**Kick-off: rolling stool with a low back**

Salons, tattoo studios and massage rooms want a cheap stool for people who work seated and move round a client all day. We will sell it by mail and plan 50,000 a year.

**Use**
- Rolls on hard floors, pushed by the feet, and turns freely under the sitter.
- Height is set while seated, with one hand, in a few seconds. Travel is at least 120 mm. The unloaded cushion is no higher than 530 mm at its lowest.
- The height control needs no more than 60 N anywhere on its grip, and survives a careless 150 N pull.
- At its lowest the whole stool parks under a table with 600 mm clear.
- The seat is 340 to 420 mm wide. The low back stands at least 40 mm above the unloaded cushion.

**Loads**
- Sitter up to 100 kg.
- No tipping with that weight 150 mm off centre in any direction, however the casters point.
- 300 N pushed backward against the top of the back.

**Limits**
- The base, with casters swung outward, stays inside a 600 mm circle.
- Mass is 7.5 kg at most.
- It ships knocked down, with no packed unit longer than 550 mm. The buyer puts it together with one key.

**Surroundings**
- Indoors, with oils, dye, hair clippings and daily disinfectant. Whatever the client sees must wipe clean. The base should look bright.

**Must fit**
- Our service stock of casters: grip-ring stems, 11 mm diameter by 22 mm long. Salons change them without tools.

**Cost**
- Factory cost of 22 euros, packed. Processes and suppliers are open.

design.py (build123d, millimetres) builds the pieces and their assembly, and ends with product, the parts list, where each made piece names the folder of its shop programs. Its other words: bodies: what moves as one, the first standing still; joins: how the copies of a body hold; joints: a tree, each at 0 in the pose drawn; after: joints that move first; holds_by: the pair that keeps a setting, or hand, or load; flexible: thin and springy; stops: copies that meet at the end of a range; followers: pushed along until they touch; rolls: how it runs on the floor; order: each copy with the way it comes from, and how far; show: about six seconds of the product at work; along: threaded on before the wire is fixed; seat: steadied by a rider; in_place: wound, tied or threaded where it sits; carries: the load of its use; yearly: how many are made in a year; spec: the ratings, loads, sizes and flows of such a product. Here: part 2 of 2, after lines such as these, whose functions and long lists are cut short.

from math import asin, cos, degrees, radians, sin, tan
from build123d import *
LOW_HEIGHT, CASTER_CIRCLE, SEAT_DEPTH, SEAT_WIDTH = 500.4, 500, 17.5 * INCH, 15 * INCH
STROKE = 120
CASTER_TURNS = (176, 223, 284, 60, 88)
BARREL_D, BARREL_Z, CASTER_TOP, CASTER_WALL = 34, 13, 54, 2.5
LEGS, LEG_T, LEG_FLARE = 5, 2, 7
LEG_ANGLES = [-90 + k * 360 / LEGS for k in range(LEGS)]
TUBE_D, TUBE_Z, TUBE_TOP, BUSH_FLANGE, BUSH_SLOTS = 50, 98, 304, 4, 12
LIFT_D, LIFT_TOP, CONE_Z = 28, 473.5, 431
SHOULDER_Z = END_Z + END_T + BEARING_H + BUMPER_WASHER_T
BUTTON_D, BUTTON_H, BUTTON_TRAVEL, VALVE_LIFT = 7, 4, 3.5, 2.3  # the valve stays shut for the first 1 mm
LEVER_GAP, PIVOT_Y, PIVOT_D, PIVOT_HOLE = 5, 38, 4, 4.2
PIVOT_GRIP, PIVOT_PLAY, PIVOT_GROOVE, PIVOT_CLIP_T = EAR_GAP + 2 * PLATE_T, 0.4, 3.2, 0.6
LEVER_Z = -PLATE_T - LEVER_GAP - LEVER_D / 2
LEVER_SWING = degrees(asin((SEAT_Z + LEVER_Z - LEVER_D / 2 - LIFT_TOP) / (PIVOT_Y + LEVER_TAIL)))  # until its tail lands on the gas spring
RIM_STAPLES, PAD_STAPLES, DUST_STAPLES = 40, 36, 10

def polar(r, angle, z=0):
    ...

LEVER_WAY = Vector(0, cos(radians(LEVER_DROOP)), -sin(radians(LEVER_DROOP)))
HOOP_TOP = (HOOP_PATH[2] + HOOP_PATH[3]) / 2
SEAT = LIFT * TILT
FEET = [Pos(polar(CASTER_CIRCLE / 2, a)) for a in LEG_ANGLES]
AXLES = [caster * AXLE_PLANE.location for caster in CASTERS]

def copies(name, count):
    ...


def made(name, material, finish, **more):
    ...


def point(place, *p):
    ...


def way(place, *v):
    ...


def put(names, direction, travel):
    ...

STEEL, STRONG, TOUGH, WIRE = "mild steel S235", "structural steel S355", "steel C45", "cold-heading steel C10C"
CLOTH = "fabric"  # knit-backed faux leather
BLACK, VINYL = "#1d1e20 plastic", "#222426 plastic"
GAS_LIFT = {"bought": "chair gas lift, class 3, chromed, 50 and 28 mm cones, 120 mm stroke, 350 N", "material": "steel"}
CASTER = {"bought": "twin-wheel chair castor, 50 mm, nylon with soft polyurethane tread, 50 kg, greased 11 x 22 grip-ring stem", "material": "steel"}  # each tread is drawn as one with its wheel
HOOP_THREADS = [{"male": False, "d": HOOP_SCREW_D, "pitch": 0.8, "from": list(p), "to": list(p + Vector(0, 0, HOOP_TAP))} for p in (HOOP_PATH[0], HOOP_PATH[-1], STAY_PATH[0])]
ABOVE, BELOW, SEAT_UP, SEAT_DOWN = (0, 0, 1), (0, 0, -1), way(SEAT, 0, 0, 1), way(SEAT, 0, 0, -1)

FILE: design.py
NUMBERS, STAPLES, T_NUTS = range(1, LEGS + 1), copies("Staple", PAD_STAPLES + RIM_STAPLES + DUST_STAPLES), copies("T-nut", 8)
PANELS = ["Rim cover-1", "Inner back cover-1", "Outer back cover-1"]
ON_ROD = ["Gas spring rod-1", "Upper race-1", "Bumper washer-1", "Bumper-1", "Washer-1", "Clip-1"]
WHEELS = [(2 * n - side, n) for n in NUMBERS for side in (1, 0)]  # wheel, caster

product = {
    "name": "Rolling swivel stool with a low back",
    "yearly": 50000,

    "pieces": {
        **made("Hub", STEEL, "chrome"), **made("Leg", STRONG, "chrome"), **made("Leg web", STRONG, "chrome"),
        **made("Caster socket", WIRE, "chrome"), **made("Hub cap", "ABS", "chrome"),
        **made("Taper socket", STEEL, "black paint"), **made("Bracket", STRONG, "black paint"), **made("Seat plate", STRONG, "black paint"),
        **made("Bridge", STRONG, "black paint"), **made("Lever", TOUGH, "black paint"), **made("Paddle", "PP", BLACK),
        **made("Seat board", "plywood", "plywood"), **made("Cushion board", "plywood", "plywood"),
        **made("Back hoop", STRONG, "steel", threads=HOOP_THREADS[:2]), **made("Back stay", STRONG, "steel", threads=HOOP_THREADS[2:]),
        **made("Rim foam", "foam", "dark grey foam"), **made("Cushion foam", "foam", "dark grey foam"), **made("Dust cover", "fabric", BLACK),
        **made("Rim cover", CLOTH, VINYL), **made("Inner back cover", CLOTH, VINYL), **made("Outer back cover", CLOTH, VINYL), **made("Cushion cover", CLOTH, VINYL),
        "Caster body": {**CASTER, "material": "PA6", "finish": BLACK}, "Wheel": {**CASTER, "material": "PA6", "finish": BLACK},
        "Caster stem": {**CASTER, "finish": "zinc steel"}, "Axle": {**CASTER, "finish": "zinc steel"},
        "Grip ring": {**CASTER, "material": "spring steel", "flexible": True},
        "Outer tube": {**GAS_LIFT, "finish": "chrome"}, "End plate": {**GAS_LIFT, "finish": "chrome"},
        "Guide bush": {**GAS_LIFT, "material": "acetal (POM)", "finish": BLACK, "grams": 60},
        "Gas spring housing": {**GAS_LIFT, "finish": "chrome", "grams": 350},
        "Gas spring rod": {**GAS_LIFT, "finish": "chrome", "grams": 120},
        "Gas spring button": {**GAS_LIFT, "finish": "white plastic", "grams": 2},
        "Lower race": GAS_LIFT, "Upper race": GAS_LIFT,  # balls and cage lie between the races
        "Bumper": {**GAS_LIFT, "material": "rubber", "finish": "black rubber"}, "Bumper washer": GAS_LIFT, "Washer": GAS_LIFT, "Clip": GAS_LIFT,
        "T-nut": {"bought": "four-prong T-nut M6 x 9", "material": "steel", "finish": "zinc steel",
                  "threads": [{"male": False, "d": 6, "pitch": 1, "from": [0, 0, -9], "to": [0, 0, 1.5]}]},
        "Staple": {"bought": "upholstery staple, series 80, 13 x 8", "material": "steel", "finish": "zinc steel"},
        "Foot washer": {"bought": "large washer DIN 9021, 5.3 x 15 x 1.2, plain", "material": "steel"},
        "Lock washer": {"bought": "spring washer DIN 127 B, 6.1 x 11.8 x 1.6", "material": "spring steel"},
        "Pivot pin": {"bought": "grooved clevis pin, 4 mm, for a grip of 14", "material": "steel", "finish": "zinc steel"},
        "Pivot clip": {"bought": f"DIN6799 {PIVOT_GROOVE}", "flexible": True},
        "Hoop screw": {"bought": "ISO10642 M5x20"},  # fitted with thread locker
        "Bolt": {"bought": "ISO7380 M6x16"}, "Cushion screw": {"bought": "ISO10642 M6x20"},
    },
    "bodies": {
        "base": ["Hub-1"],
        "rod": ON_ROD,
        "seat": ["Gas spring housing-1", "Taper socket-1", "Bracket-1", "Bridge-1", "Seat plate-1", "Pivot pin-1", "Pivot clip-1", "Seat board-1", "Back hoop-1", *copies("Back stay", 2),
                 "Rim foam-1", *PANELS, "Cushion board-1", "Cushion foam-1", "Cushion cover-1", "Dust cover-1",
                 *[copy for name in ("Bolt", "Lock washer", "Hoop screw", "Foot washer", "Cushion screw") for copy in copies(name, 4)], *T_NUTS, *STAPLES],
        "lever": ["Lever-1", "Paddle-1"],
        "button": ["Gas spring button-1"],
        **{f"caster {n}": [f"Caster body-{n}", f"Axle-{n}"] for n in NUMBERS},  # the axle is also free in its boss, and the stem in its socket
        **{f"wheel {k}": [f"Wheel-{k}"] for k, _ in WHEELS},
    },
    "joins": [
        *[[f"Leg web-{n}", f"Leg-{n}", "weld"] for n in NUMBERS],  # laser seams without filler, on the underside
        *[[f"{half}-{n}", other, "weld"] for n in NUMBERS for half in ("Leg", "Leg web") for other in ("Hub-1", f"Caster socket-{n}")],  # MIG fillets
        *[[f"Grip ring-{n}", f"Caster socket-{n}", "snap"] for n in NUMBERS],
        ["Outer tube-1", "Hub-1", "press"], ["Gas spring housing-1", "Taper socket-1", "press"],  # self-locking cones, wedged by the sitter's weight
        ["Hub cap-1", "Hub-1", "rests"], ["Pivot clip-1", "Pivot pin-1", "snap"],
        ["Taper socket-1", "Bracket-1", "weld"], ["Bridge-1", "Taper socket-1", "weld"], ["Bridge-1", "Bracket-1", "weld"],
        ["Bracket-1", "Seat plate-1", "weld"], ["Paddle-1", "Lever-1", "overmould"],
        *[[nut, board, "press"] for board, nuts in (("Seat board-1", T_NUTS[:4]), ("Cushion board-1", T_NUTS[4:])) for nut in nuts],  # their prongs bite into the board
        *[[stay, "Back hoop-1", "weld"] for stay in copies("Back stay", 2)],
        *[[washer, rod, "weld"] for washer, rod in zip(copies("Foot washer", 4), ("Back hoop-1", "Back stay-1", "Back stay-2", "Back hoop-1"))],
        *[["Rim foam-1", rod, "overmould"] for rod in ("Back hoop-1", *copies("Back stay", 2))], ["Rim foam-1", "Seat board-1", "glue"],
        *[[panel, other, "sew"] for panel, other in zip(PANELS, PANELS[1:] + PANELS[:1])],
        ["Cushion foam-1", "Cushion board-1", "glue"], *[[panel, "Seat board-1", "glue"] for panel in PANELS[:2]],  # contact adhesive; on the cover, under its inner flap
    ],
    "joints": [
        {"name": "swivel", "type": "hinge", "on": "base", "moves": "rod", "at": [0, 0, SHOULDER_Z], "axis": [0, 0, 1]},  # the housing can also turn on the rod
        {"name": "lift", "type": "slide", "on": "rod", "moves": "seat", "at": [0, 0, TUBE_TOP], "axis": [0, 0, 1], "range": [-STROKE, 0],
         "after": {"lever": LEVER_SWING}, "holds_by": ["Gas spring housing-1", "Gas spring rod-1"]},  # the gas behind the shut valve holds it
        {"name": "lever", "type": "hinge", "on": "seat", "moves": "lever", "at": point(SEAT, 0, PIVOT_Y, LEVER_Z), "axis": way(SEAT, 1, 0, 0),
         "range": [0, LEVER_SWING], "holds_by": "hand"},
        {"name": "valve", "type": "slide", "on": "seat", "moves": "button", "at": [0, 0, LIFT_TOP], "axis": [0, 0, 1], "range": [-BUTTON_TRAVEL, 0]},
        *[{"name": f"caster {n}", "type": "hinge", "on": "base", "moves": f"caster {n}", "at": point(FEET[n - 1], 0, 0, CASTER_TOP), "axis": [0, 0, 1]} for n in NUMBERS],
        *[{"name": f"wheel {k}", "type": "hinge", "on": f"caster {n}", "moves": f"wheel {k}", "at": point(AXLES[n - 1], 0, 0, 0), "axis": way(AXLES[n - 1], 0, 0, 1)} for k, n in WHEELS],
    ],
    "stops": [
        {"joint": "lift", "at": -STROKE, "between": ["Gas spring housing-1", "Bumper-1"]},
        {"joint": "lift", "at": 0, "between": ["Gas spring housing-1", "Gas spring rod-1"]},
        {"joint": "lever", "at": 0, "between": ["Lever-1", "Seat plate-1"]},
        {"joint": "lever", "at": LEVER_SWING, "between": ["Lever-1", "Gas spring housing-1"]},
    ],
    "followers": [{"joint": "valve", "between": ["Gas spring button-1", "Lever-1"], "toward": 1}],  # gas pressure returns the button, which rests 2 short of the lever
    "order": [
        {"group": "base", "steps": [
            {"put": ["Hub-1"]},
            *[put(f"Leg-{n}", polar(1, a), 30) for n, a in zip(NUMBERS, LEG_ANGLES)],
            put(copies("Leg web", LEGS), BELOW, 40),
            put(copies("Caster socket", LEGS), BELOW, 30)]},
        {"put": ["@base"]},
        *[put([*(f"{name}-{n}" for name in ("Caster stem", "Grip ring", "Caster body", "Axle")), f"Wheel-{2 * n - 1}", f"Wheel-{2 * n}"], BELOW, 30) for n in NUMBERS],
        put("Hub cap-1", ABOVE, 45),
        put(["Outer tube-1", "End plate-1", "Guide bush-1", "Lower race-1", *ON_ROD, "Gas spring housing-1", "Gas spring button-1"], ABOVE, 65),
        {"group": "seat", "steps": [
            {"put": ["Cushion board-1"]},
            put(T_NUTS[4:], SEAT_UP, 15),
            put("Cushion foam-1", SEAT_UP, 20),
            put("Cushion cover-1", SEAT_UP, 110),
            put(STAPLES[:PAD_STAPLES], SEAT_DOWN, 15),
            {"group": "rim", "steps": [
                {"put": ["Seat board-1"]},
                put(T_NUTS[:4], SEAT_UP, 15),
                {"group": "padding", "steps": [
                    {"put": ["Back hoop-1"]},
                    put(copies("Back stay", 2), SEAT_DOWN, 30),
                    put(copies("Foot washer", 4), SEAT_DOWN, 10),
                    {"put": ["Rim foam-1"], "in_place": "poured"}]},
                put("@padding", SEAT_UP, 40),
                put(copies("Hoop screw", 4), SEAT_DOWN, 25),
                {"group": "cover", "steps": [{"put": ["Inner back cover-1"]}, put("Outer back cover-1", SEAT_DOWN, 160), put("Rim cover-1", way(SEAT, -1, 0, 0), 60)]},
                put("@cover", SEAT_UP, 170),
                put(STAPLES[PAD_STAPLES:-DUST_STAPLES], SEAT_DOWN, 25)]},
            put("@rim", SEAT_DOWN, 140),
            put(copies("Cushion screw", 4), SEAT_DOWN, 30),
            put("Dust cover-1", SEAT_DOWN, 20),
            put(STAPLES[-DUST_STAPLES:], SEAT_DOWN, 25),
            {"group": "mechanism", "steps": [
                {"put": ["Bracket-1"]},
                put("Taper socket-1", BELOW, 30),
                put("Bridge-1", ABOVE, 30),
                put("Seat plate-1", SEAT_UP, 30),
                {"group": "handle", "steps": [{"put": ["Lever-1"]}, put("Paddle-1", way(SEAT, *LEVER_WAY), 65)]},
                put("@handle", way(SEAT, 0, 1, 0), 100),
                put("Pivot pin-1", way(SEAT, 1, 0, 0), 18),
                put("Pivot clip-1", SEAT_DOWN, 12)]},
            put("@mechanism", SEAT_DOWN, 30),
            put(copies("Lock washer", 4), SEAT_DOWN, 15),
            put(copies("Bolt", 4), SEAT_DOWN, 25)]},
        put("@seat", ABOVE, 60),
    ],
    "show": [
        {"move": {"lever": LEVER_SWING}, "seconds": 0.4}, {"move": {"lift": -STROKE}, "seconds": 1.2}, {"move": {"lift": 0}, "seconds": 1.2},
        {"move": {"lever": 0}, "seconds": 0.4}, {"move": {"swivel": 360}, "seconds": 2},
        {"move": {f"caster {n}": 180 - turn for n, turn in zip(NUMBERS, CASTER_TURNS)}, "seconds": 0.6}, {"move": {"roll": 300}, "seconds": 1.2},
    ],
    "rolls": {"along": [1, 0, 0], "wheels": [[f"wheel {k}", f"Wheel-{k}"] for k, _ in WHEELS]},
    "carries": [{"on": ["Cushion board-1"], "newtons": 1110}],  # the sitter bears on it through cover and foam
    "spec": {"size": [None, None, LOW_HEIGHT + STROKE], "grams": 6700,
             "work": [{"drive": "lever", "by": "hand", "out": "valve", "travel": VALVE_LIFT, "newtons": 150}],
             "loads": [{"joint": "lever", "newtons": 150}, {"on": "Back hoop-1", "newtons": 300, "way": way(SEAT, 1, 0, 0), "at": point(SEAT, *HOOP_TOP)}]},
}
